Hand-over after the visit to the charger maker. They build on-board chargers for electric cars and need the fixed half of a shielded high-voltage connector: a header screwed over a window in the charger's aluminium wall, with five power and two interlock contacts. Volume: 200,000 a year.

Sizes are in mm, from the window's centre and the wall's outer face. The board is on the −y side.

**Fixed by the charger**
- Window 40.5 × 22.7, bare metal, wall 2 to 5 thick. Four M5 screws on 70 × 27.5, tightened to 2.5 Nm. Hole for a 3 mm pin at x −35, y 5.
- The board stands square to the wall. Its terminals take tails 5.8 × 0.8 (power) and 1.5 × 0.6 (interlock), tips at y −16.5. Tails lie 24.3 (three power), 15.3 (two power) and 15.4 (interlock) behind the face.

**Fixed by the released lever plug**
- Collar bore 47.8 × 30 at a mouth 45.5 out. Guide ribs, key, lever racks and socket room follow its drawing. Its screen slides over a 37.8 × 20 outline.
- Power blades 5.2 × 0.8, tips 13 out: x −12, 0, 12 at y 3.15, and x ±12 at y −3.15. Interlock blades 1.2 × 0.6 at x ±2, y −4.3. All sockets start at one depth.

**Targets**
- Fitted complete from outside, one way round, with at most 80 N by hand.
- 850 V, 32 A per power contact. Creepage to IEC 60664-1, pollution degree 2; air gap between poles at least 4.
- Screen earthed to the wall at least every 15 along the window's edge.
- Interlock opens at least 2 of travel before power.
- Unplugged, a 12 mm test finger touches no power blade.
- Mating pushes of 50 N per power contact and 30 N per interlock contact.
- IP67 when mated; −40 to 125 °C.
- Footprint within 92 × 45; mass up to 80 g.

The maker is a connector moulding and stamping shop. Its moulds take two side slides at most, and its embossing tools form 45° flanks.

The designer's answer:

Heights z count from the wall's outer face, positive towards the plug.

## What the brief asks of the parts

- **Insulation.** Between 8.0 mm at 800 V and 10 mm at 1,000 V, the poorest insulating group needs 8.5 mm of creepage at 850 V. I design for that, so the plastic's tracking class does not decide the layout.
- **Mating.** The plug pushes each tab towards the charger, with 50 N or 30 N.
- **Screws.** 2.5 Nm on M5 gives about 2.5 / (0.2 × 0.005) = 2,500 N each.
- **Heat.** A copper path about 56 mm long and 5.8 × 0.8 mm has about 0.21 mΩ, so 32 A makes 0.21 W.
- **Fitting.** The bent tails must pass through the window with the header complete.

## Choices that set the layout

| Question | Chosen | Rejected, and why |
|---|---|---|
| Housing | One plastic moulding with a thin metal shield | Die-cast collar and flange round a plastic core. They hold about 19 cm³; at 2.7 instead of 1.4 g/cm³ that adds about 25 g at the same walls. Dropping the shield saves only about 7 g, so 70 g becomes about 88 g |
| Earthing | Spring fingers on the window's edge | A 0.3 mm shield flange clamped under the header. It lifts the face and cuts the seal's squeeze from 26% to 18%. Recessed into the plastic, its contact pressure would depend on creep |
| Fixing the tabs | Pressed in from the rear | Moulded in. Bent tails would hang over the rear tool half, which must withdraw past them; bending afterwards would load the plastic |
| Power metal | Copper | Phosphor bronze at about 15% of copper's conductivity: about 1.4 W per long tab |
| Flange seal | Lipped ring | A solid ring 3.8 × 3.4 mm has 12.9 mm² of section for a 10.5 mm² groove, so the flange could not seat |

## Getting the tails through the window

The short tails lie 15.3 mm back and the rear boss ends at 6.5 mm. Between them are 8.4 mm, enough for a 5 mm wall. The header therefore enters about 5.4 mm to the side, passes its tails, moves to the middle and goes home. At least the last 6.5 mm is straight in: the charger maker must say whether the board's terminals allow that.

The barriers between the columns end at y 5.75, so tails and barriers together span 22.25 mm of the 22.7 mm window. The boss is 40 × 22.2 mm, with 0.25 mm of play a side. An off-centre 3 mm pin stops it seating the wrong way round.

## Keeping 850 V apart

Blades in the two rows have 5.5 mm between their faces. A 1.4 mm divider, higher than the blade tips, lengthens the surface path.

At the rear, the tab shoulders are 8.3 mm wide on 12 mm columns, which leaves 3.7 mm, less than the 4 mm asked. T-shaped barriers between the columns reach z −18, past the last shoulder at −16.2. Plastic supports sheathe the long tabs to z −15 and the short ones to −10.5.

The contact block's top is at z 30.6 and the power tips are at 13. The chambers are 9.4 mm wide and the interlock room 11 mm, so a 12 mm finger cannot follow the blades 17.6 mm down; its tapered tip enters about 10 mm. The interlock tips stop at 10.5, which opens their loop 2.5 mm earlier.

## Holding tabs by their edges

Each tab has four pairs of square-backed barbs. Each pair is 0.15 mm a side wider than the one before and cuts its own step of the slot, so no barb runs in a groove already cut.

- Power: 50 N / (8 × 0.15 × 0.8 mm) = 52 MPa.
- Interlock: 30 N / (8 × 0.15 × 0.6 mm) = 42 MPa.

Both sums need the plastic to spring back fully behind the barbs. Damp polyamide bears about 110 MPa at room temperature. The slot clears the contact faces by 0.1 mm, so the plating survives. Shoulders take the insertion tool, set the depth and resist the pull of unplugging.

## Earthing on the edge of the wall

The shield is a folded tube, 37.8 × 20 mm outside, with 18 fingers that pass through the floor. Their dimples touch the wall 1.5 mm behind its face, within the thinnest wall. They stand 0.55 mm beyond the window when free, and 0.30 mm remains on the slack side if the header sits 0.25 mm off centre.

The embossed flank is 45°. On a straight leg, at a friction of 0.5, pushing in would take tan(45° + 26.6°) = 3.0 times the finger force. I lean the leg out by 15°, so the wall meets 30° and the factor is 1.5.

A finger 3 × 0.3 × 7.5 mm on a rigid root would give 2.9 N. The thin wall yields too, so I estimate 0.8 to 1.5 N. Ramps on the block back the middle of each long wall. Four tongues snap under shoulders of the block and take the entry force.

## Clamping through plastic

Under bare screw heads the flange would carry about 2,500 N / 33 mm² = 76 MPa and creep when hot. Four slit steel sleeves, 4.7 mm long in 4.6 mm pads, take the load instead.

The seal has two lips towards the wall and two towards the groove's floor. It is 3.4 mm high when free and is squeezed to 2.5 mm. All screw, peg and pin holes lie outside its ring.

## Pieces and how they are made

| Piece | Count | Material | Process and what it asks |
|---|---|---|---|
| Housing | 1 | PA6-GF30 V0 | Injection mould along the plug axis, 0.55° draft, thick places cored. The racks use both slides, so the tongue shoulders are formed through the floor's windows |
| Seal | 1 | Silicone | Liquid silicone mould, parted at the web, clear of the lips; heads small enough to strip |
| Shield | 1 | Phosphor bronze 0.3, silver plated | Progressive die, then a multi-slide folds the tube and clinches its seam; one thickness throughout |
| Sleeve | 4 | Steel C45 0.7, zinc plated | Blanked, curled, hardened and tempered, tumbled, plated |
| Long, short power tabs | 3 + 2 | Copper 0.8, silver plated | Plated strip, cut, bent and coined; bend radius of two thicknesses |
| Interlock tab | 2 | Phosphor bronze 0.6, plated alike | The same; bend radius of three thicknesses |

At 200,000 a year, dies and moulds are justified for every piece. The M5 screws belong to the charger, so nothing is bought in.

## Order of assembly

1. Press the sleeves in from the rear.
2. Push the shield in through the collar until its tongues latch.
3. Button the seal's four pegs through the flange on fitting pins, before tails overhang the groove.
4. Press in the interlock and short power tabs.
5. Press in the long tabs last, because their tails pass behind the others.

## Check against the brief

| Target | Verdict |
|---|---|
| Fitted complete, one way round | Met at the window: 22.25 mm through 22.7 mm; off-centre pin. Way into the terminals not shown yet |
| Entry up to 80 N | To be tested; estimate 55 N. The fingers' 18 × 1.5 N × 1.5 gives 41 N at most, but the push also bends them outward against the wall |
| Creepage 8.5 mm | To be tested; estimate 8.6 mm at the worst place |
| Air gap 4 mm | Met: 5.5 mm |
| 32 A | Under 1 W for all five tabs at room temperature; temperature rise to be tested |
| Earthing every 15 mm | Met in spacing: 13.3 mm at most, round the corners. Contact force to be tested |
| Interlock 2 mm early | Met: 2.5 mm |
| Test finger | Met: blades 17.6 mm down |
| 50 N and 30 N | To be tested, above all hot |
| IP67 | To be tested; the plug brings the collar's seal. The wall's screw and pin holes lie outside the flange seal, so the charger must close them: to be agreed |
| −40 to 125 °C | To be tested |
| Screws at 2.5 Nm | To be tested: 2,500 N / 9.4 mm² = about 270 MPa on the aluminium. Its alloy is to be asked for; a soft one needs wider sleeves |
| Footprint 92 × 45 mm | Met: 82 × 39.5 mm |
| Mass 80 g | Met by estimate: 70 g |
| Sizes fixed by charger and plug | Drawn as given: bore 47.8 × 30 mm, screen 37.8 × 20 mm, blades and tails. Ribs, key, racks and socket room to be compared with the plug's drawing |

Trade-offs I accept, and further points still open:
- Open: the tabs have no second lock, and the barbs' margin is small above 100 °C. Before release, compare the 52 MPa with the plastic's strength at 125 °C; if that is too low, add a lock or bigger barbs.
- The sleeves' narrow ends rule out a higher torque.
- The sleeves stand 0.1 mm proud, and tolerances can use that up. The screw then squeezes the plastic slightly before it seats.
- If the seal lifts the flange by that 0.1 mm and bends it by an estimated 0.08 mm, the squeeze falls to 21%.
- Open: off centre, the tight fingers are highly stressed at their slot corners. They stay bent for life, so set and relaxation at 125 °C must be worked out; longer fingers would ease both.

design.py (build123d, millimetres) builds the pieces and their assembly, and ends with product, the parts list, where each made piece names the folder of its shop programs. Its other words: bodies: what moves as one, the first standing still; joins: how the copies of a body hold; flexible: thin and springy; order: each copy with the way it comes from, and how far; stands: false if it is held, hung or bolted down; mounted: what a wall, door or bench holds; part_of: the larger machine; yearly: how many are made in a year; spec: the ratings, loads, sizes and flows of such a product.

FILE: design.py
"""Shielded high-voltage header with five power and two interlock tabs. Each piece has z = 0 at the mounting face."""
from math import cos, radians, sin, tan

from build123d import *


DRAFT = 0.55
SLOPE = tan(radians(DRAFT))
SIDES = (1, -1)

# Flange
FLANGE_L, FLANGE_W, FLANGE_H, FLANGE_R, FLANGE_ROUND = 82, 39.5, 4.5, 6, 1.5
BOLT_X, BOLT_Y, BOLT_HOLE = 35, 13.75, 7  # for the sleeves of four M5 screws
PAD_R, PAD_Y, PAD_TOP = 4.4, 14.2, 4.6
PEG_X, PEG_Y, PEG_HOLE = 27.85, 16, 2.6
HOLE_ENTRY = 0.45  # cone at the rear of each bolt and peg hole
RELIEF_X, RELIEF_Z = 29, 2.6
PIN_AT, PIN_D, PIN_L = (-35, 5), 3, 5  # locating pin
GROOVE_L, GROOVE_W, GROOVE_R, GROOVE_B, GROOVE_H = 50.2, 32.4, 7, 4.2, 2.5  # seal groove, on its centre line
EAR_ROOT_Y, EAR_TIP_X, EAR_R = 9.6, 31.6, 2.3

# Collar. It is rounded about the same four corner centres as bore, block and shield
CORNER_X, CORNER_Y = 15.6, 6.7
COLLAR_R, BORE_R, MOUTH_Z, COLLAR_BLEND = 9.95, 8.3, 45.5, 1
FLOOR_Z, LEDGE_Z, LEDGE_R, ROOT_R = 3, 12, 6.2, 0.3
RIB_W, RIB_TOP, RIB_RAMP, RIB_PITCH, RIB_ANGLES = 1.7, 23, 17, 6, (22.5, 67.5)
GUIDE_X, GUIDE_Y, GUIDE_W, GUIDE_ROUND = 25.6, -13.55, 2.3, 0.25  # the foot is wider for draft
KEY_X, KEY_Y, KEY_W = -22.5, -16.7, 2.4  # key A
FIELDS, FIELD_DEPTH = [(-1.5, 12.9, 3, 12), (3.75, 15.9, 3.5, 18)], 0.25  # label fields: y, z, width, height

# Rack for the plug's lever, on each short side; outlines are (y, z)
RACK_ROOT, RACK_X, RACK_BACK, RACK_FRONT, RACK_TOP, RACK_BLEND = 20, 28.65, 14.75, 11, 39, 0.3
TOOTH_Z, TOOTH_HALF, TOOTH_FLANK, TOOTH_R = 28.5, 2.3, 20, 1.2
TOP_TOOTH = [(RACK_FRONT, 32.8), (8.1, 33.8), (8.1, 35.3), (9.4, RACK_TOP)]
CORE_BACK, CORE_TOP = 12.9, 37.8
TOOTH_CORES = [[(CORE_BACK, 26.8), (CORE_BACK, 30.2), (8.3, TOOTH_Z)],
               [(CORE_BACK, 33.3), (CORE_BACK, CORE_TOP), (10.3, CORE_TOP), (9.2, 34.6)]]
FRAME_X, FRAME_Y, FRAME_Z = 26.35, 3.2, 31.8
FRAME_WINDOW = [(4.7, 33.3), (8, 33.3), (8, 35.3), (8.75, 37.5), (4.7, 37.5)]

# Contact block; outlines are (x, y), a chamber's from the middle of its column
BLOCK_R, BLOCK_TOP = 2.65, 30.6
COLUMN, ROW, LOCK_X, LOCK_Y = 12, 3.15, 2, -4.3
CHAMBER, WAIST, SINGLE_END = [(4.7, 1.55), (4.7, 4.65), (3.2, 7.85)], (3.9, 0), (3.7, -0.45)
LOCK_ROOM_W, LOCK_ROOM_Y, GATEWAY_W = 11, (-7.8, -1.9), 1.8
STEP_L, STEP_W, STEP_Y, STEP_Z = 8.6, 1.8, 7.6, 13.5
KEYHOLE_D, KEYHOLE_W, KEYHOLE_Y = 2.1, 1, 3.2
BIG_CORE, SMALL_CORE = [(4.3, 7.8), (7.7, 7.8), (6, 4.2)], [(6.3, -7.8), (6.3, -4.5), (7.9, -7.8)]
CORE_DEPTH, BIG_CORE_DEPTH = 6, 12
DIVIDER_W = 1.4  # between the paired blades, from wall to wall and higher than their tips
SEAM_RECESS_W, SEAM_RECESS = 11, 0.15
CENTRING_R, CENTRING_W, CENTRING_H = 2.85, 1.6, 4  # pads that centre the shield by its corners
BACKING_W, BACKING_RAMP = 3.6, 6  # ramps that back the middle foot of the shield's long walls against the fingers' force

# Floor and rear boss
BOSS_L, BOSS_W, BOSS_R, BOSS_H = 40, 22.2, 3.5, 6.5  # enters the 40.5 x 22.7 wall window
WALL_W, WALL_H, POCKET_L, POCKET_W, POCKET_Z = 18.2, 5.5, 33, 14.4, 0.6
WINDOW_X, WINDOW_Y, END_WINDOW_X, END_WINDOW_W, END_WINDOW_Z = (2, 16), 12.4, 21.4, 14.2, -5.1
SUPPORT_X, SUPPORT_W, LOCK_SUPPORT = 17.3, 3.7, 6
LONG_SUPPORT, SHORT_SUPPORT = 15, 10.5  # they sheathe the power tabs for 8.5 of creepage to earth and between the rows
BARRIER_W, BARRIER_Y, BARRIER_H = 1.5, (-7.5, 5.75), 18  # short on +y, so that barriers and tails pass the wall window square
WING_L, WING_W = 5.5, 1.3  # across each barrier's +y end, for 8.5 of creepage between the columns
MOUTH_PLAY, TRACK_PLAY = (0.25, 0.45), 0.2  # of a tab in its slot's mouth, and over its contact faces
CATCH_W, CATCH_Y, CATCH_Z = 2.9, 8.55, 19

# Tabs; edges are (half width, z) from the blade's tip down
TAIL_TIP, LONG_TAIL, SHORT_TAIL, LOCK_TAIL = -16.5, 24.3, 15.3, 15.375
POWER_T, POWER_SHOULDER, POWER_HALF_TAIL = 0.8, 4.15, 2.9
LOCK_T, LOCK_SHOULDER, LOCK_HALF_TAIL = 0.6, 1.5, 0.75
POWER_BLADE = [(1.5, 13), (2.6, 11), (2.6, 9.5), (3.15, 8.7)]  # standard 6.3 / 5.2 x 0.8 tab
LOCK_BLADE = [(0.35, 10.5), (0.6, 9.7)]  # standard 1.2 x 0.6 tab, which mates last
POWER_BEND, LOCK_BEND = 1.6, 1.8  # the bends lie along the strip's grain
BARBS, BARB_PITCH, BARB_H, BARB_RAMP, BARB_LAND, SHOULDER_L = 4, 1.3, 0.25, 0.5, 0.2, 1.2
BITE, BLADE_PLAY = 0.15, 0.05  # each barb is BITE wider than the one before, and cuts so deep into its own step of the slot
LEAD, LEAD_L, TAIL_TAPER = 0.18, 0.7, 0.3  # coined bevels of both tips

# Shield; paths are (outward, z) along the middle of the sheet
SHIELD_T, SHIELD_R, SHIELD_BEND, SHIELD_TOP, SHIELD_LOW, NOTCH_L = 0.3, 3, 0.6, 29.3, 28, 28
LIP, LIP_W, LIP_X, LIP_Y = [(0, 0), (0, 0.45), (-0.35, 1.15)], 2.8, 9, 4.9  # lead-in tabs, from the rim
ARCH_X, ARCH_Y, ARCH_Z = (2.5, 15.5), 6.6, 6  # the walls are cut away up to the fingers' roots
FINGER_LEAN = 15  # the dimple's leg leans outward, so the wall window's edge meets the dimple's flank at 30 degrees
KNEE_X, KNEE_Z, LEG_H = 1.85, -2.5, 3.6  # free; the wall window presses the dimple in by 0.55, with 0.8 to 1.5 N
FINGER = [(0, ARCH_Z), (0, 2.3), (KNEE_X - LEG_H * tan(radians(FINGER_LEAN)), KNEE_Z + LEG_H), (KNEE_X, KNEE_Z), (0.9, -4.5)]
FINGER_W, FINGER_R, FINGER_X, FINGER_Y = 3, 0.9, (4.4, 9, 13.6), 4.7
DIMPLE_D, DIMPLE_H, DIMPLE_FROM_KNEE = 0.4, 0.3, 1.1
TONGUE = [(0, 10.5), (0, 11.2), (-0.9, CATCH_Z - 0.3)]  # catches by 0.4, with 0.3 of end play
TONGUE_W, TONGUE_GAP, TONGUE_X = 1.8, 0.4, 11.3
LAP, JOGGLE = 2, (2.2, 3)  # lapped seam
TUCK_Z, TUCK_W, TUCK_Y = (10.5, 26), 2.5, 5  # two tucks of the outer lap reach behind the other end, so the laps cannot lift
TUCK_NOTCH_Y, TUCK_PLAY = 3.6, 0.1  # the tucks enter as ramps, and are clinched flat once the seam is shut
SEAM_LOCK_Z, SEAM_LOCK_D = (16, 20.5), 1.1  # two dimples snap into holes, so the laps cannot slide apart

# Seal and sleeve
SEAL_B, SEAL_WEB, SEAL_PROUD = 3.8, (0.4, 1.6), 0.9  # free; the wall squeezes it by 26%
SEAL_LIP, SEAL_TIP, SEAL_PITCH = 1.6, 0.3, 1.8
PEG_D, HEAD_D, HEAD_RIM, HEAD_TIP, HEAD_TOP = 2.5, 3.4, 0.8, 1.4, 7.1
PUSH_D, PUSH_TOP = 1.3, 5.8  # blind bore for the fitting pin, which stretches the peg and carries its head through the flange
SLEEVE_D, SLEEVE_T, SLEEVE_L, SLIT, SLIT_FLARE = 7.2, 0.7, 4.7, 1, 0.3  # free; its hole closes the slit to 0.4
SLEEVE_CHAMFER = 0.1  # tumbled; the ends bear an M5 screw at 2.5 Nm

FACE_Z = LONG_TAIL + POWER_T / 2
BLOCK_X, BLOCK_Y = CORNER_X + BLOCK_R, CORNER_Y + BLOCK_R
SHIELD_X, SHIELD_Y = (c + SHIELD_R + SHIELD_T / 2 for c in (CORNER_X, CORNER_Y))
INNER_LAP_X = SHIELD_T + 0.02 - SHIELD_X
SHIELD_PATH = [(-SHIELD_X, LAP), (-SHIELD_X, -SHIELD_Y), (SHIELD_X, -SHIELD_Y), (SHIELD_X, SHIELD_Y), (-SHIELD_X, SHIELD_Y),
               (-SHIELD_X, JOGGLE[1]), (INNER_LAP_X, JOGGLE[0]), (INNER_LAP_X, -LAP)]
SHIELD_RADII = 4 * [SHIELD_R] + 2 * [SHIELD_BEND]
TUCK_PATH = [(-SHIELD_X, LAP), (-SHIELD_X, JOGGLE[0]), (INNER_LAP_X, JOGGLE[1]), (INNER_LAP_X, TUCK_Y)]
BOLTS = [(i * BOLT_X, j * BOLT_Y) for j in SIDES for i in SIDES]
PEGS = [(i * PEG_X, j * PEG_Y) for j in SIDES for i in SIDES]
LONG_TABS = [(i * COLUMN, ROW) for i in (-1, 0, 1)]
SHORT_TABS = [(i * COLUMN, -ROW) for i in SIDES]
LOCK_TABS = [(i * LOCK_X, LOCK_Y) for i in SIDES]


def level(z):
    return Plane.XY.offset(z)


def rounded(radius):
    """A rectangle that is rounded about the four corner centres."""
    return RectangleRounded(2 * (CORNER_X + radius), 2 * (CORNER_Y + radius), radius)


def both_sides(edge):
    """The outline that has this right-hand edge and its mirror image."""
    return [*edge, *[(-x, y) for x, y in reversed(edge)]]


def round_polygon(points, radius):
    with BuildSketch() as sketch:
        Polygon(*points, align=None)
        fillet(sketch.vertices(), radius)
    return sketch.sketch


def bent_strip(path, radii, thickness):
    """The section of a strip whose middle follows the path, bent at these inner radii."""
    with BuildSketch() as sketch:
        with BuildLine():
            FilletPolyline(*path, radius=[radius + thickness / 2 for radius in radii])
        trace(line_width=thickness)
    return sketch.sketch


def seal_outline(play=0):
    """The groove with its four ears, less the play."""
    x, y = (GROOVE_L + GROOVE_B) / 2, (GROOVE_W + GROOVE_B) / 2
    with BuildSketch() as sketch:
        add(round_polygon(both_sides([(EAR_TIP_X, -y), (x, -EAR_ROOT_Y), (x, EAR_ROOT_Y), (EAR_TIP_X, y)]), EAR_R))
        RectangleRounded(GROOVE_L - GROOVE_B, GROOVE_W - GROOVE_B, GROOVE_R - GROOVE_B / 2, mode=Mode.SUBTRACT)
        if play:
            offset(amount=-play)
    return sketch.sketch


def flange():
    with BuildPart() as part:
        with BuildSketch(level(RELIEF_Z)):
            RectangleRounded(FLANGE_L, FLANGE_W, FLANGE_R)
        extrude(amount=FLANGE_H - RELIEF_Z)
        fillet(part.edges().group_by(Axis.Z)[-1], FLANGE_ROUND)
        with BuildSketch():  # mounting face, relieved between the bolts
            Rectangle(2 * RELIEF_X, FLANGE_W)
            with GridLocations(0, 2 * BOLT_Y, 1, 2):
                SlotOverall(FLANGE_L, 2 * FLANGE_R)
        extrude(amount=RELIEF_Z)
        with BuildSketch(level(FLANGE_H)):  # foot of the collar
            rounded(COLLAR_R)
        extrude(amount=2 * COLLAR_BLEND, taper=DRAFT)
        fillet(part.edges(Select.LAST).group_by(Axis.Z)[0], COLLAR_BLEND)
        with BuildSketch(level(FLANGE_H)):  # bolt pads
            with Locations(*BOLTS):
                Circle(PAD_R)
            with GridLocations(0, PAD_Y + BOLT_Y - PAD_R, 1, 2):
                Rectangle(2 * BOLT_X, PAD_Y - BOLT_Y + PAD_R)
        extrude(amount=PAD_TOP - FLANGE_H)
        with BuildSketch(level(PAD_TOP)):  # blend at the foot of the racks
            with Locations((0, RACK_FRONT - RACK_BLEND)):
                Rectangle(2 * (RACK_X + RACK_BLEND), PAD_Y - RACK_FRONT, align=(Align.CENTER, Align.MIN))
        extrude(amount=1.5 * RACK_BLEND, taper=45)
        with BuildSketch(level(PAD_TOP)):  # blend at the foot of the guide ribs
            with Locations((0, -PAD_Y)):
                Rectangle(2 * (GUIDE_X + RACK_BLEND), PAD_Y + GUIDE_Y + GUIDE_W / 2 + RACK_BLEND, align=(Align.CENTER, Align.MIN))
        extrude(amount=1.5 * RACK_BLEND, taper=45)
        extrude(seal_outline(), amount=GROOVE_H, mode=Mode.SUBTRACT)
        with BuildSketch():
            with Locations(*BOLTS):
                Circle(BOLT_HOLE / 2)
            with Locations(*PEGS):
                Circle(PEG_HOLE / 2)
        extrude(amount=PAD_TOP, mode=Mode.SUBTRACT)
        chamfer(part.edges(Select.LAST).filter_by(GeomType.CIRCLE).filter_by_position(Axis.Z, 0, GROOVE_H), HOLE_ENTRY)
        with Locations(PIN_AT):
            add(locating_pin())
    return part.part


def locating_pin():
    r = PIN_D / 2
    with BuildPart() as part:
        with BuildSketch(Plane.XZ):
            Polygon((0, -PIN_L), (r - 0.65, -PIN_L), (r - 0.05, 0.6 - PIN_L), (r, 0.8), (r + 0.5, RELIEF_Z), (0, RELIEF_Z), align=None)
        revolve(axis=Axis.Z)
    return part.part


def rack():
    """Rail, two cored teeth and frame of the +x side."""
    apex = RACK_FRONT - TOOTH_HALF / tan(radians(TOOTH_FLANK))
    back = RACK_BACK - SLOPE * (RACK_TOP - FLANGE_H)
    with BuildPart() as part:
        with BuildSketch(Plane.YZ.offset(RACK_ROOT)) as side:
            Polygon((RACK_BACK, FLOOR_Z), (back, RACK_TOP - 0.8), (back - 0.5, RACK_TOP), *reversed(TOP_TOOTH),
                    (RACK_FRONT, TOOTH_Z + TOOTH_HALF), (apex, TOOTH_Z), (RACK_FRONT, TOOTH_Z - TOOTH_HALF),
                    (RACK_FRONT, FLOOR_Z), align=None)
            fillet(side.vertices().sort_by(Axis.X)[0], TOOTH_R)
        extrude(amount=RACK_X - RACK_ROOT, taper=DRAFT)
        with BuildSketch(Plane.YZ.offset(RACK_ROOT)) as frame:
            with Locations((FRAME_Y, FRAME_Z)):
                Rectangle(CORE_BACK - FRAME_Y, RACK_TOP - FRAME_Z, align=Align.MIN)
            low, high = frame.vertices().group_by(Axis.X)[0].sort_by(Axis.Y)
            fillet(low, 1.7)
            fillet(high, 0.5)
        extrude(amount=FRAME_X - RACK_ROOT, taper=DRAFT)
        with BuildSketch(Plane.YZ.offset(FRAME_X)):
            add(round_polygon(FRAME_WINDOW, 0.4))
        extrude(amount=RACK_ROOT - FRAME_X, mode=Mode.SUBTRACT)
        with BuildSketch(Plane.YZ.offset(RACK_X)):
            add([round_polygon(core, 0.45) for core in TOOTH_CORES])
        extrude(amount=-3, taper=3, mode=Mode.SUBTRACT)
        with BuildSketch():  # the back falls away beside the seal's peg
            Polygon((FRAME_X, RACK_BACK), (RACK_X, RACK_BACK - 0.65), (RACK_X + 1, RACK_BACK + 1), align=None)
        extrude(amount=MOUTH_Z, dir=(0, -SLOPE, 1), mode=Mode.SUBTRACT)
    return part.part


def guide_ribs():
    """Both guide ribs, and the key on the left one."""
    with BuildPart() as part:
        for place, size in [((0, GUIDE_Y), (2 * GUIDE_X, GUIDE_W)), ((KEY_X, (KEY_Y + GUIDE_Y) / 2), (KEY_W, GUIDE_Y - KEY_Y))]:
            with BuildSketch(level(FLANGE_H)):
                with Locations(place):
                    Rectangle(*size)
            extrude(amount=MOUTH_Z - FLANGE_H, taper=DRAFT)
        fillet(part.edges().filter_by_position(Axis.Z, PAD_TOP, MOUTH_Z + 1), GUIDE_ROUND)
    return part.part


def collar():
    with BuildPart() as part:
        with BuildSketch(level(FLANGE_H)):
            rounded(COLLAR_R)
        extrude(amount=MOUTH_Z - FLANGE_H, taper=DRAFT)
        fillet(part.edges().group_by(Axis.Z)[-1], 0.5)
        right = rack()
        add([right, right.mirror(Plane.YZ)])
        roots = part.edges(Select.NEW).filter_by_position(Axis.Z, PAD_TOP, TOOTH_Z + TOOTH_HALF)
        fillet(roots.filter_by_position(Axis.Y, 0, CORE_BACK), RACK_BLEND)
        add(guide_ribs())
        with BuildSketch(Plane((CORNER_X + COLLAR_R, 0, FLANGE_H), x_dir=(0, 1, 0), z_dir=(1, 0, SLOPE))):
            for y, z, width, height in FIELDS:
                with Locations((y, z - FLANGE_H)):
                    Rectangle(width, height)
        extrude(amount=FIELD_DEPTH, both=True, mode=Mode.SUBTRACT)
    return part.part


def ramped_rib():
    """One rib of the bore, on +x of its corner centre."""
    wall, ramp = BORE_R - SLOPE * (MOUTH_Z - RIB_TOP), radians(RIB_RAMP)
    with BuildPart() as part:
        with BuildSketch(level(LEDGE_Z)):
            with Locations((LEDGE_R + 0.2, 0)):
                Rectangle(2.5, RIB_W, align=(Align.MIN, Align.CENTER))
        extrude(amount=RIB_TOP - LEDGE_Z, taper=DRAFT)
        split(bisect_by=Plane((wall - 0.1, 0, RIB_TOP), z_dir=(cos(ramp), 0, -sin(ramp))))
    return part.part


def rib_places():
    half = [Location((i * RIB_PITCH, CORNER_Y), 90) for i in range(-2, 3)]
    half += [Location((CORNER_X, j * RIB_PITCH / 2), 0) for j in SIDES]
    half += [Location((CORNER_X, j * CORNER_Y), j * angle) for j in SIDES for angle in RIB_ANGLES]
    return half + [Rot(Z=180) * place for place in half]


def contact_block():
    height = BLOCK_TOP - FLOOR_Z
    double = round_polygon(both_sides([*[(x, -y) for x, y in reversed(CHAMBER)], WAIST, *CHAMBER]), 0.7)
    single = round_polygon(both_sides([SINGLE_END, *CHAMBER]), 0.7)
    with BuildPart() as part:
        with BuildSketch(level(FLOOR_Z)):
            rounded(BLOCK_R)
        extrude(amount=height, taper=DRAFT)
        chamfer(part.edges().group_by(Axis.Z)[-1], 0.4)
        with BuildSketch(level(FLOOR_Z)):  # centring pads
            with Locations(*[Location((i * CORNER_X, j * CORNER_Y), j * (90 - i * 45)) for i in SIDES for j in SIDES]):
                Rectangle(CENTRING_R, CENTRING_W, align=(Align.MIN, Align.CENTER))
        extrude(amount=CENTRING_H, taper=2)
        with BuildSketch(level(FLOOR_Z)):  # backing ramps, between the floor's windows
            Rectangle(BACKING_W, 2 * (CORNER_Y + SHIELD_R))
        extrude(amount=CENTRING_H, taper=BACKING_RAMP)
        with BuildSketch(level(BLOCK_TOP)):  # three power chambers and the interlock chamber
            add([single, *[Pos(x, 0) * double for x, _ in SHORT_TABS]])
            with Locations((0, sum(LOCK_ROOM_Y) / 2)):
                RectangleRounded(LOCK_ROOM_W, LOCK_ROOM_Y[1] - LOCK_ROOM_Y[0], 1)
        extrude(amount=-height, taper=DRAFT, mode=Mode.SUBTRACT)
        with BuildSketch(level(BLOCK_TOP)):  # the interlock chamber opens outward, and into the middle chamber
            with Locations((0, LOCK_Y)):
                Rectangle(LOCK_ROOM_W, BLOCK_Y, align=(Align.CENTER, Align.MAX))
            Rectangle(GATEWAY_W, 2 * ROW)
        extrude(amount=STEP_Z - BLOCK_TOP, taper=DRAFT, mode=Mode.SUBTRACT)
        rims = part.faces().sort_by(Axis.Z)[-1].edges()
        chamfer([e for e in rims if abs(e.center().X) < BLOCK_X - 1.4 and abs(e.center().Y) < BLOCK_Y - 1.3], 0.2)
        with BuildSketch(level(BLOCK_TOP)):  # coring between the chambers
            add(round_polygon(BIG_CORE, 0.3))
            mirror(about=Plane.YZ)
        extrude(amount=-BIG_CORE_DEPTH, taper=DRAFT, mode=Mode.SUBTRACT)
        with BuildSketch(level(BLOCK_TOP)):
            add(round_polygon(SMALL_CORE, 0.3))
            with Locations((COLUMN / 2, 0)):
                Circle(KEYHOLE_D / 2)
                RectangleRounded(KEYHOLE_W, KEYHOLE_Y, 0.3, align=(Align.CENTER, Align.MIN))
            mirror(about=Plane.YZ)
        extrude(amount=-CORE_DEPTH, taper=DRAFT, mode=Mode.SUBTRACT)
        with BuildSketch(level(FLOOR_Z)):  # steps at the foot of the chambers
            with Locations(*[(x, STEP_Y) for x, _ in LONG_TABS], *[(x, -STEP_Y) for x, _ in SHORT_TABS]):
                Rectangle(STEP_L, STEP_W)
        extrude(amount=STEP_Z - FLOOR_Z, taper=DRAFT)
        with BuildSketch(level(FLOOR_Z)):  # dividers between the paired blades
            with GridLocations(2 * COLUMN, 0, 2, 1):
                Rectangle(2 * CHAMBER[0][0], DIVIDER_W)
        extrude(amount=STEP_Z - FLOOR_Z, taper=DRAFT)
        with BuildSketch(Plane.XZ):  # recess in each end; the shield's seam lies in the left one
            foot = SEAM_RECESS - BLOCK_X
            Polygon((foot, FLOOR_Z), (foot + SLOPE * height, BLOCK_TOP), (-SHIELD_X, BLOCK_TOP), (-SHIELD_X, FLOOR_Z), align=None)
            mirror(about=Plane.YZ)
        extrude(amount=SEAM_RECESS_W / 2, both=True, mode=Mode.SUBTRACT)
    return part.part

def rear_boss():
    with BuildPart() as part:
        with BuildSketch():  # guiding ends
            RectangleRounded(BOSS_L, BOSS_W, BOSS_R)
        extrude(amount=-BOSS_H, taper=DRAFT)
        chamfer(part.edges().group_by(Axis.Z)[0], 0.7)
        with BuildSketch():
            Rectangle(2 * WINDOW_X[1], FLANGE_W)
        extrude(amount=-BOSS_H, taper=-DRAFT, mode=Mode.SUBTRACT)
        with BuildSketch():  # long walls, behind the shield's fingers
            Rectangle(2 * SUPPORT_X, WALL_W)
        extrude(amount=-WALL_H, taper=DRAFT)
    return part.part


def tab_supports():
    with BuildPart() as part:
        with BuildSketch(level(POCKET_Z)):  # interlock tabs
            with Locations((0, LOCK_Y)):
                Rectangle(COLUMN, SUPPORT_W)
        extrude(amount=-POCKET_Z - LOCK_SUPPORT, taper=DRAFT)
        with BuildSketch(level(POCKET_Z)):  # short tabs
            with Locations(*[(i * (SUPPORT_X + COLUMN / 2) / 2, -ROW) for i in SIDES]):
                RectangleRounded(SUPPORT_X - COLUMN / 2, SUPPORT_W, 0.5)
        extrude(amount=-POCKET_Z - SHORT_SUPPORT, taper=DRAFT)
        with BuildSketch(level(POCKET_Z)):  # long tabs
            with Locations((0, ROW)):
                RectangleRounded(2 * SUPPORT_X, SUPPORT_W, 0.5)
        extrude(amount=-POCKET_Z - LONG_SUPPORT, taper=DRAFT)
        with BuildSketch(level(POCKET_Z)):  # T-shaped barriers between the columns
            with Locations(*[(i * COLUMN / 2, BARRIER_Y[1]) for i in SIDES]):
                Rectangle(BARRIER_W, BARRIER_Y[1] - BARRIER_Y[0], align=(Align.CENTER, Align.MAX))
                Rectangle(WING_L, WING_W, align=(Align.CENTER, Align.MAX))
        extrude(amount=-POCKET_Z - BARRIER_H, taper=DRAFT)
    return part.part


def slot_steps(blade):
    """Half width and upper z of the slot's steps, one for each barb."""
    return [(blade[-1][0] + BLADE_PLAY + i * BITE, FLOOR_Z - i * BARB_PITCH) for i in range(BARBS)]


def tab_slot(blade, thickness, support):
    """A stepped slot that grips a tab by its edges, and the funnel that leads to it."""
    steps = slot_steps(blade)
    width, length = 2 * (steps[-1][0] + BITE), BARBS * BARB_PITCH
    with BuildPart() as part:
        with BuildSketch(Plane.XZ):
            for half, z in steps:
                with Locations((0, z)):
                    Rectangle(2 * half, BARB_PITCH, align=(Align.CENTER, Align.MAX))
        extrude(amount=thickness / 2, both=True)
        with BuildSketch(level(FLOOR_Z)):  # the contact faces pass untouched
            Rectangle(2 * blade[1][0], thickness + TRACK_PLAY)
        extrude(amount=-length)
        with BuildSketch(level(FLOOR_Z - length)):
            Rectangle(width, thickness + TRACK_PLAY)
        with BuildSketch(level(-support)):
            Rectangle(width + MOUTH_PLAY[0], thickness + MOUTH_PLAY[1])
        loft()
    return part.part


def end_windows():
    """Floor windows of the short sides, with the pockets in which their fingers lie."""
    with BuildPart() as part:
        with BuildSketch(level(FLOOR_Z)):
            with GridLocations(BLOCK_X + END_WINDOW_X, 0, 2, 1):
                Rectangle(END_WINDOW_X - BLOCK_X, END_WINDOW_W)
        extrude(amount=END_WINDOW_Z - FLOOR_Z, taper=DRAFT)
    return part.part


def catches():
    """Channels from the rear that end in the shoulders for the shield's tongues."""
    with BuildPart() as part:
        with BuildSketch(level(-WALL_H)):
            with GridLocations(2 * TONGUE_X, CATCH_Y + SHIELD_Y, 2, 2):
                Rectangle(CATCH_W, SHIELD_Y - CATCH_Y)
        extrude(amount=WALL_H + CATCH_Z, taper=DRAFT)
    return part.part


def make_housing():
    with BuildPart() as part:
        add([flange(), collar(), rear_boss()])
        with BuildSketch(level(MOUTH_Z)):  # bore with its lead-in, ledge and ribs
            rounded(BORE_R)
        extrude(amount=LEDGE_Z - MOUTH_Z, taper=DRAFT, mode=Mode.SUBTRACT)
        fillet(part.edges(Select.LAST).group_by(Axis.Z)[0], ROOT_R)
        chamfer(part.faces().sort_by(Axis.Z)[-1].inner_wires()[0].edges(), 0.35)
        with BuildSketch(level(LEDGE_Z)):
            rounded(LEDGE_R)
        extrude(amount=FLOOR_Z - LEDGE_Z, taper=DRAFT, mode=Mode.SUBTRACT)
        fillet(part.edges(Select.LAST).group_by(Axis.Z)[0], ROOT_R)
        with Locations(*rib_places()):
            add(ramped_rib())
        with BuildSketch(level(-BOSS_H)):  # rear pocket
            RectangleRounded(POCKET_L, POCKET_W, 0.5)
        extrude(amount=BOSS_H + POCKET_Z, taper=DRAFT, mode=Mode.SUBTRACT)
        add([contact_block(), tab_supports()])
        with BuildSketch():  # floor windows of the long sides
            with GridLocations(sum(WINDOW_X), WALL_W / 2 + WINDOW_Y, 2, 2):
                Rectangle(WINDOW_X[1] - WINDOW_X[0], WINDOW_Y - WALL_W / 2)
        extrude(amount=FLOOR_Z, mode=Mode.SUBTRACT)
        add([end_windows(), catches()], mode=Mode.SUBTRACT)
        for places, slot in [(LONG_TABS, tab_slot(POWER_BLADE, POWER_T, LONG_SUPPORT)),
                             (SHORT_TABS, tab_slot(POWER_BLADE, POWER_T, SHORT_SUPPORT)),
                             (LOCK_TABS, tab_slot(LOCK_BLADE, LOCK_T, LOCK_SUPPORT))]:
            with Locations(*places):
                add(slot, mode=Mode.SUBTRACT)
    return part.part


def make_seal():
    low, high = SEAL_WEB
    with BuildPart() as peg:
        with BuildSketch(Plane.XZ):  # the ear stands clear of the groove's floor, so the head can be pushed past its seat
            Polygon((0, high), (PEG_D / 2, high), (PEG_D / 2, FLANGE_H), (HEAD_D / 2, FLANGE_H), (HEAD_D / 2, FLANGE_H + HEAD_RIM),
                    (HEAD_TIP / 2, HEAD_TOP), (0, HEAD_TOP), align=None)
        revolve(axis=Axis.Z)
    with BuildPart() as part:
        with BuildSketch(level(low)):
            add(seal_outline((GROOVE_B - SEAL_B) / 2))
        extrude(amount=high - low)
        with BuildLine() as centre:
            FilletPolyline(*both_sides([(GROOVE_L / 2, j * GROOVE_W / 2) for j in (-1, 1)]), radius=GROOVE_R, close=True)
        for side in SIDES:  # two lips toward the wall, two toward the groove's floor
            with BuildSketch(Plane.XZ):
                with Locations(((GROOVE_L + side * SEAL_PITCH) / 2, 0)):
                    Polygon(*both_sides([(SEAL_TIP / 2, -SEAL_PROUD), (SEAL_LIP / 2, low), (SEAL_LIP / 2, high),
                                         (SEAL_TIP / 2, GROOVE_H)]), align=None)
            sweep(path=centre.wire())
        with Locations(*PEGS):
            add(peg.part)
        with BuildSketch(level(low)):
            with Locations(*PEGS):
                Circle(PUSH_D / 2)
        extrude(amount=PUSH_TOP - low, taper=DRAFT, mode=Mode.SUBTRACT)
    return part.part


def make_sleeve():
    with BuildPart() as part:
        with BuildSketch():
            Circle(SLEEVE_D / 2)
            Circle(SLEEVE_D / 2 - SLEEVE_T, mode=Mode.SUBTRACT)
        extrude(amount=SLEEVE_L)
        chamfer(part.edges().filter_by(GeomType.CIRCLE), SLEEVE_CHAMFER)
        with BuildSketch(Plane.XZ):  # slit with flared ends
            half, mouth = SLIT / 2, SLIT / 2 + SLIT_FLARE
            Polygon(*both_sides([(mouth, 0), (half, 2 * SLIT_FLARE), (half, SLEEVE_L - 2 * SLIT_FLARE), (mouth, SLEEVE_L)]), align=None)
        extrude(amount=-SLEEVE_D, mode=Mode.SUBTRACT)
        chamfer(part.edges(Select.LAST).filter_by(Axis.Z), SLEEVE_CHAMFER)
    return part.part


def tab_edge(blade, shoulder, tail, support):
    """One edge of a tab, from the blade's tip over the square-backed barbs and the shoulder to the tail's width."""
    edge = list(blade)
    for half, z in slot_steps(blade):
        crest, back = half + BITE, z - BARB_RAMP - BARB_LAND
        edge += [(edge[-1][0], z), (crest, z - BARB_RAMP), (crest, back), (crest - BARB_H, back)]
    end = -support - SHOULDER_L
    return edge + [(edge[-1][0], -support), (shoulder, -support), (shoulder, end), (tail, end)]


LONG_TAB = dict(edge=tab_edge(POWER_BLADE, POWER_SHOULDER, POWER_HALF_TAIL, LONG_SUPPORT),
                thickness=POWER_T, radius=POWER_BEND, drop=LONG_TAIL, reach=ROW - TAIL_TIP)
SHORT_TAB = dict(edge=tab_edge(POWER_BLADE, POWER_SHOULDER, POWER_HALF_TAIL, SHORT_SUPPORT),
                 thickness=POWER_T, radius=POWER_BEND, drop=SHORT_TAIL, reach=-ROW - TAIL_TIP)
LOCK_TAB = dict(edge=tab_edge(LOCK_BLADE, LOCK_SHOULDER, LOCK_HALF_TAIL, LOCK_SUPPORT),
                thickness=LOCK_T, radius=LOCK_BEND, drop=LOCK_TAIL, reach=LOCK_Y - TAIL_TIP)


def tab(edge, thickness, radius, drop, reach):
    half, start = edge[-1]
    with BuildPart() as part:
        with BuildSketch(Plane.XZ):  # blade, barbs and shoulders
            Polygon(*both_sides(edge[::-1]), align=None)
        extrude(amount=thickness / 2, both=True)
        with BuildSketch(Plane.YZ):  # bent tail
            add(bent_strip([(0, start), (0, -drop), (-reach, -drop)], [radius], thickness))
        extrude(amount=half, both=True)
        end = part.faces().sort_by(Axis.Y)[0]
        chamfer(end.edges().filter_by(Axis.Z), TAIL_TAPER, LEAD_L, reference=end)
        for tip in (part.faces().sort_by(Axis.Z)[-1], part.faces().sort_by(Axis.Y)[0]):
            chamfer(tip.edges().filter_by(Axis.X), LEAD, LEAD_L, reference=tip)
    return part.part


def make_long_power_tab():
    return tab(**LONG_TAB)


def make_short_power_tab():
    return tab(**SHORT_TAB)


def make_interlock_tab():
    return tab(**LOCK_TAB)


def on_walls(along_x, along_y, z=0):
    """Places on the shield's long and short walls, each with its x pointing outward."""
    return ([Location((x, j * SHIELD_Y, z), j * 90) for j in SIDES for x in along_x]
            + [Location((i * SHIELD_X, y, z), 90 - i * 90) for i in SIDES for y in along_y])


def leaf(path, width):
    with BuildPart() as part:
        with BuildSketch(Plane.XZ):
            add(bent_strip(path, (len(path) - 2) * [SHIELD_BEND], SHIELD_T))
        extrude(amount=width / 2, both=True)
    return part.part


def dimple(face_x):
    """The cone of a dimple that rises along +x from a face."""
    with BuildPart() as part:
        with Locations(Plane.YZ.offset(face_x)):
            Cone(DIMPLE_D / 2 + DIMPLE_H, DIMPLE_D / 2, DIMPLE_H, align=(Align.CENTER, Align.CENTER, Align.MIN))
    return part.part


def make_shield():
    bump, pit = dimple(SHIELD_T / 2), dimple(-SHIELD_T / 2)
    with BuildPart() as finger:
        with BuildSketch(Plane.YZ):
            with Locations((0, FINGER[-1][1] - SHIELD_T / 2)):
                RectangleRounded(FINGER_W, SHIELD_TOP, FINGER_R, align=(Align.CENTER, Align.MIN))
        extrude(amount=FINGER_W, both=True)
        add(leaf(FINGER, FINGER_W), mode=Mode.INTERSECT)
        with Locations(Pos(KNEE_X, 0, KNEE_Z) * Rot(Y=-FINGER_LEAN) * Pos(Z=DIMPLE_FROM_KNEE)):
            add(bump)
            add(pit, mode=Mode.SUBTRACT)
    with BuildPart() as part:
        with BuildSketch(level(FLOOR_Z)):
            add(bent_strip(SHIELD_PATH, SHIELD_RADII, SHIELD_T))
        extrude(amount=SHIELD_TOP - FLOOR_Z)
        with BuildSketch(Plane.XZ):  # lowered rims, tongue windows and arches of the long walls
            rise, root = SHIELD_TOP - SHIELD_LOW, TONGUE[0][1]
            Polygon(*both_sides([(NOTCH_L / 2, SHIELD_LOW), (NOTCH_L / 2 + rise, SHIELD_TOP)]), align=None)
            with Locations(*[(i * TONGUE_X, root) for i in SIDES]):
                Rectangle(TONGUE_W + 2 * TONGUE_GAP, CATCH_Z + TONGUE_GAP - root, align=(Align.CENTER, Align.MIN))
            with Locations(*[(i * sum(ARCH_X) / 2, 0) for i in SIDES]):
                Rectangle(ARCH_X[1] - ARCH_X[0], ARCH_Z, align=(Align.CENTER, Align.MIN))
        extrude(amount=2 * SHIELD_Y, both=True, mode=Mode.SUBTRACT)
        with BuildSketch(Plane.YZ):  # arches of the short walls
            Rectangle(2 * ARCH_Y, ARCH_Z, align=(Align.CENTER, Align.MIN))
        extrude(amount=2 * SHIELD_X, both=True, mode=Mode.SUBTRACT)
        with Locations(*on_walls([i * x for i in SIDES for x in FINGER_X], (-FINGER_Y, 0, FINGER_Y))):
            add(finger.part)
        with Locations(*on_walls((-TONGUE_X, TONGUE_X), ())):
            add(leaf(TONGUE, TONGUE_W))
        with Locations(*on_walls((-LIP_X, 0, LIP_X), (), SHIELD_LOW), *on_walls((), (-LIP_Y, LIP_Y), SHIELD_TOP)):
            add(leaf(LIP, LIP_W))
        with BuildSketch(Plane.YZ.offset(INNER_LAP_X - SHIELD_T / 2)):  # notches through the inner lap
            with Locations(*[(-LAP, z) for z in TUCK_Z]):
                Rectangle(2 * LAP, TUCK_W + 2 * TUCK_PLAY, align=(Align.MIN, Align.CENTER))
        extrude(amount=SHIELD_T, mode=Mode.SUBTRACT)
        with BuildSketch(Plane.YZ.offset(-SHIELD_X)):  # and through its joggle
            with Locations(*[(LAP, z) for z in TUCK_Z]):
                Rectangle(TUCK_NOTCH_Y - LAP, TUCK_W + 2 * TUCK_PLAY, align=(Align.MIN, Align.CENTER))
        extrude(amount=2 * SHIELD_T, both=True, mode=Mode.SUBTRACT)
        with BuildSketch(*[level(z) for z in TUCK_Z]):
            add(bent_strip(TUCK_PATH, 2 * [SHIELD_BEND], SHIELD_T))
        extrude(amount=TUCK_W / 2, both=True)
        with BuildSketch(Plane.YZ.offset(-SHIELD_X)):  # dimples of the inner lap lock in holes of the outer one
            with Locations(*[(0, z) for z in SEAM_LOCK_Z]):
                Circle(SEAM_LOCK_D / 2)
        extrude(amount=SHIELD_T / 2, both=True, mode=Mode.SUBTRACT)
        with Locations(*[Location((INNER_LAP_X, 0, z), 180) for z in SEAM_LOCK_Z]):
            add(bump)
            add(pit, mode=Mode.SUBTRACT)
    return part.part


if __name__ == "__main__":
    sleeve, long_tab, short_tab, lock_tab = make_sleeve(), make_long_power_tab(), make_short_power_tab(), make_interlock_tab()
    assembly = Compound(children=[
        Location((0, 0, FACE_Z)) * make_housing(),  # Housing-1
        Location((0, 0, FACE_Z)) * make_seal(),  # Seal-1
        Location((0, 0, FACE_Z)) * make_shield(),  # Shield-1
        *[Location((x, y, FACE_Z)) * sleeve for x, y in BOLTS],  # Sleeve
        *[Location((x, y, FACE_Z)) * long_tab for x, y in LONG_TABS],  # Long power tab
        *[Location((x, y, FACE_Z)) * short_tab for x, y in SHORT_TABS],  # Short power tab
        *[Location((x, y, FACE_Z)) * lock_tab for x, y in LOCK_TABS],  # Interlock tab
    ])

SLEEVES, LONGS, SHORTS, LOCKS = ([f"{name}-{i + 1}" for i in range(len(places))] for name, places in [
    ("Sleeve", BOLTS), ("Long power tab", LONG_TABS), ("Short power tab", SHORT_TABS), ("Interlock tab", LOCK_TABS)])

product = {
    "name": "Shielded high-voltage header, 5 + 2 contacts",
    "yearly": 200000,
    "pieces": {
        "Housing": {"folder": "housing", "material": "PA6-GF30 V0", "finish": "#f67828 plastic"},
        "Seal": {"folder": "seal", "material": "silicone", "finish": "black rubber"},
        "Shield": {"folder": "shield", "material": "phosphor bronze", "finish": "silver"},
        "Sleeve": {"folder": "sleeve", "material": "steel C45", "finish": "zinc steel", "flexible": True},
        "Long power tab": {"folder": "long_power_tab", "material": "copper", "finish": "silver"},
        "Short power tab": {"folder": "short_power_tab", "material": "copper", "finish": "silver"},
        "Interlock tab": {"folder": "interlock_tab", "material": "phosphor bronze", "finish": "silver"},
    },
    "bodies": {"header": ["Housing-1"]},
    "joins": [["Shield-1", "Housing-1", "snap"],
              ["Seal-1", "Housing-1", "snap"],  # four fitting pins button its hollow pegs through the flange
              # The sleeves hold by their spring, and the tabs by barbs that cut into the plastic
              *[[copy, "Housing-1", "press"] for copy in SLEEVES + LONGS + SHORTS + LOCKS]],
    "order": [
        {"put": ["Housing-1"]},
        {"put": SLEEVES, "from": [0, 0, -1], "travel": 20},
        {"put": ["Shield-1"], "from": [0, 0, 1], "travel": 52},
        {"put": ["Seal-1"], "from": [0, 0, -1], "travel": 24},
        {"put": LOCKS + SHORTS, "from": [0, 0, -1], "travel": 30},
        {"put": LONGS, "from": [0, 0, -1], "travel": 32},
    ],
    "stands": False,
    "mounted": ["Housing-1"],  # by four M5 screws of the charger, which clamp the sleeves
    "part_of": "on-board charger of an electric vehicle",
    "spec": {
        "size": [FLANGE_L, FLANGE_W, FACE_Z + MOUTH_Z], "grams": 70,
        "volts": 850,  # at 32 A on the power tabs only; the interlock tabs are one low-voltage loop
        "ip": 67,  # only when mounted and mated, since the plug brings the collar's seal
        "loads": [{"on": copy, "newtons": newtons, "way": [0, 0, -1], "at": [*place, FACE_Z + z]}  # push-out forces, along the axis
                  for copy, newtons, place, z in [(LONGS[0], 50, LONG_TABS[0], POWER_BLADE[0][1]),
                                                  (SHORTS[0], 50, SHORT_TABS[0], POWER_BLADE[0][1]),
                                                  (LOCKS[0], 30, LOCK_TABS[0], LOCK_BLADE[0][1]),
                                                  (SLEEVES[0], 10, BOLTS[0], SLEEVE_L)]],
    },
}
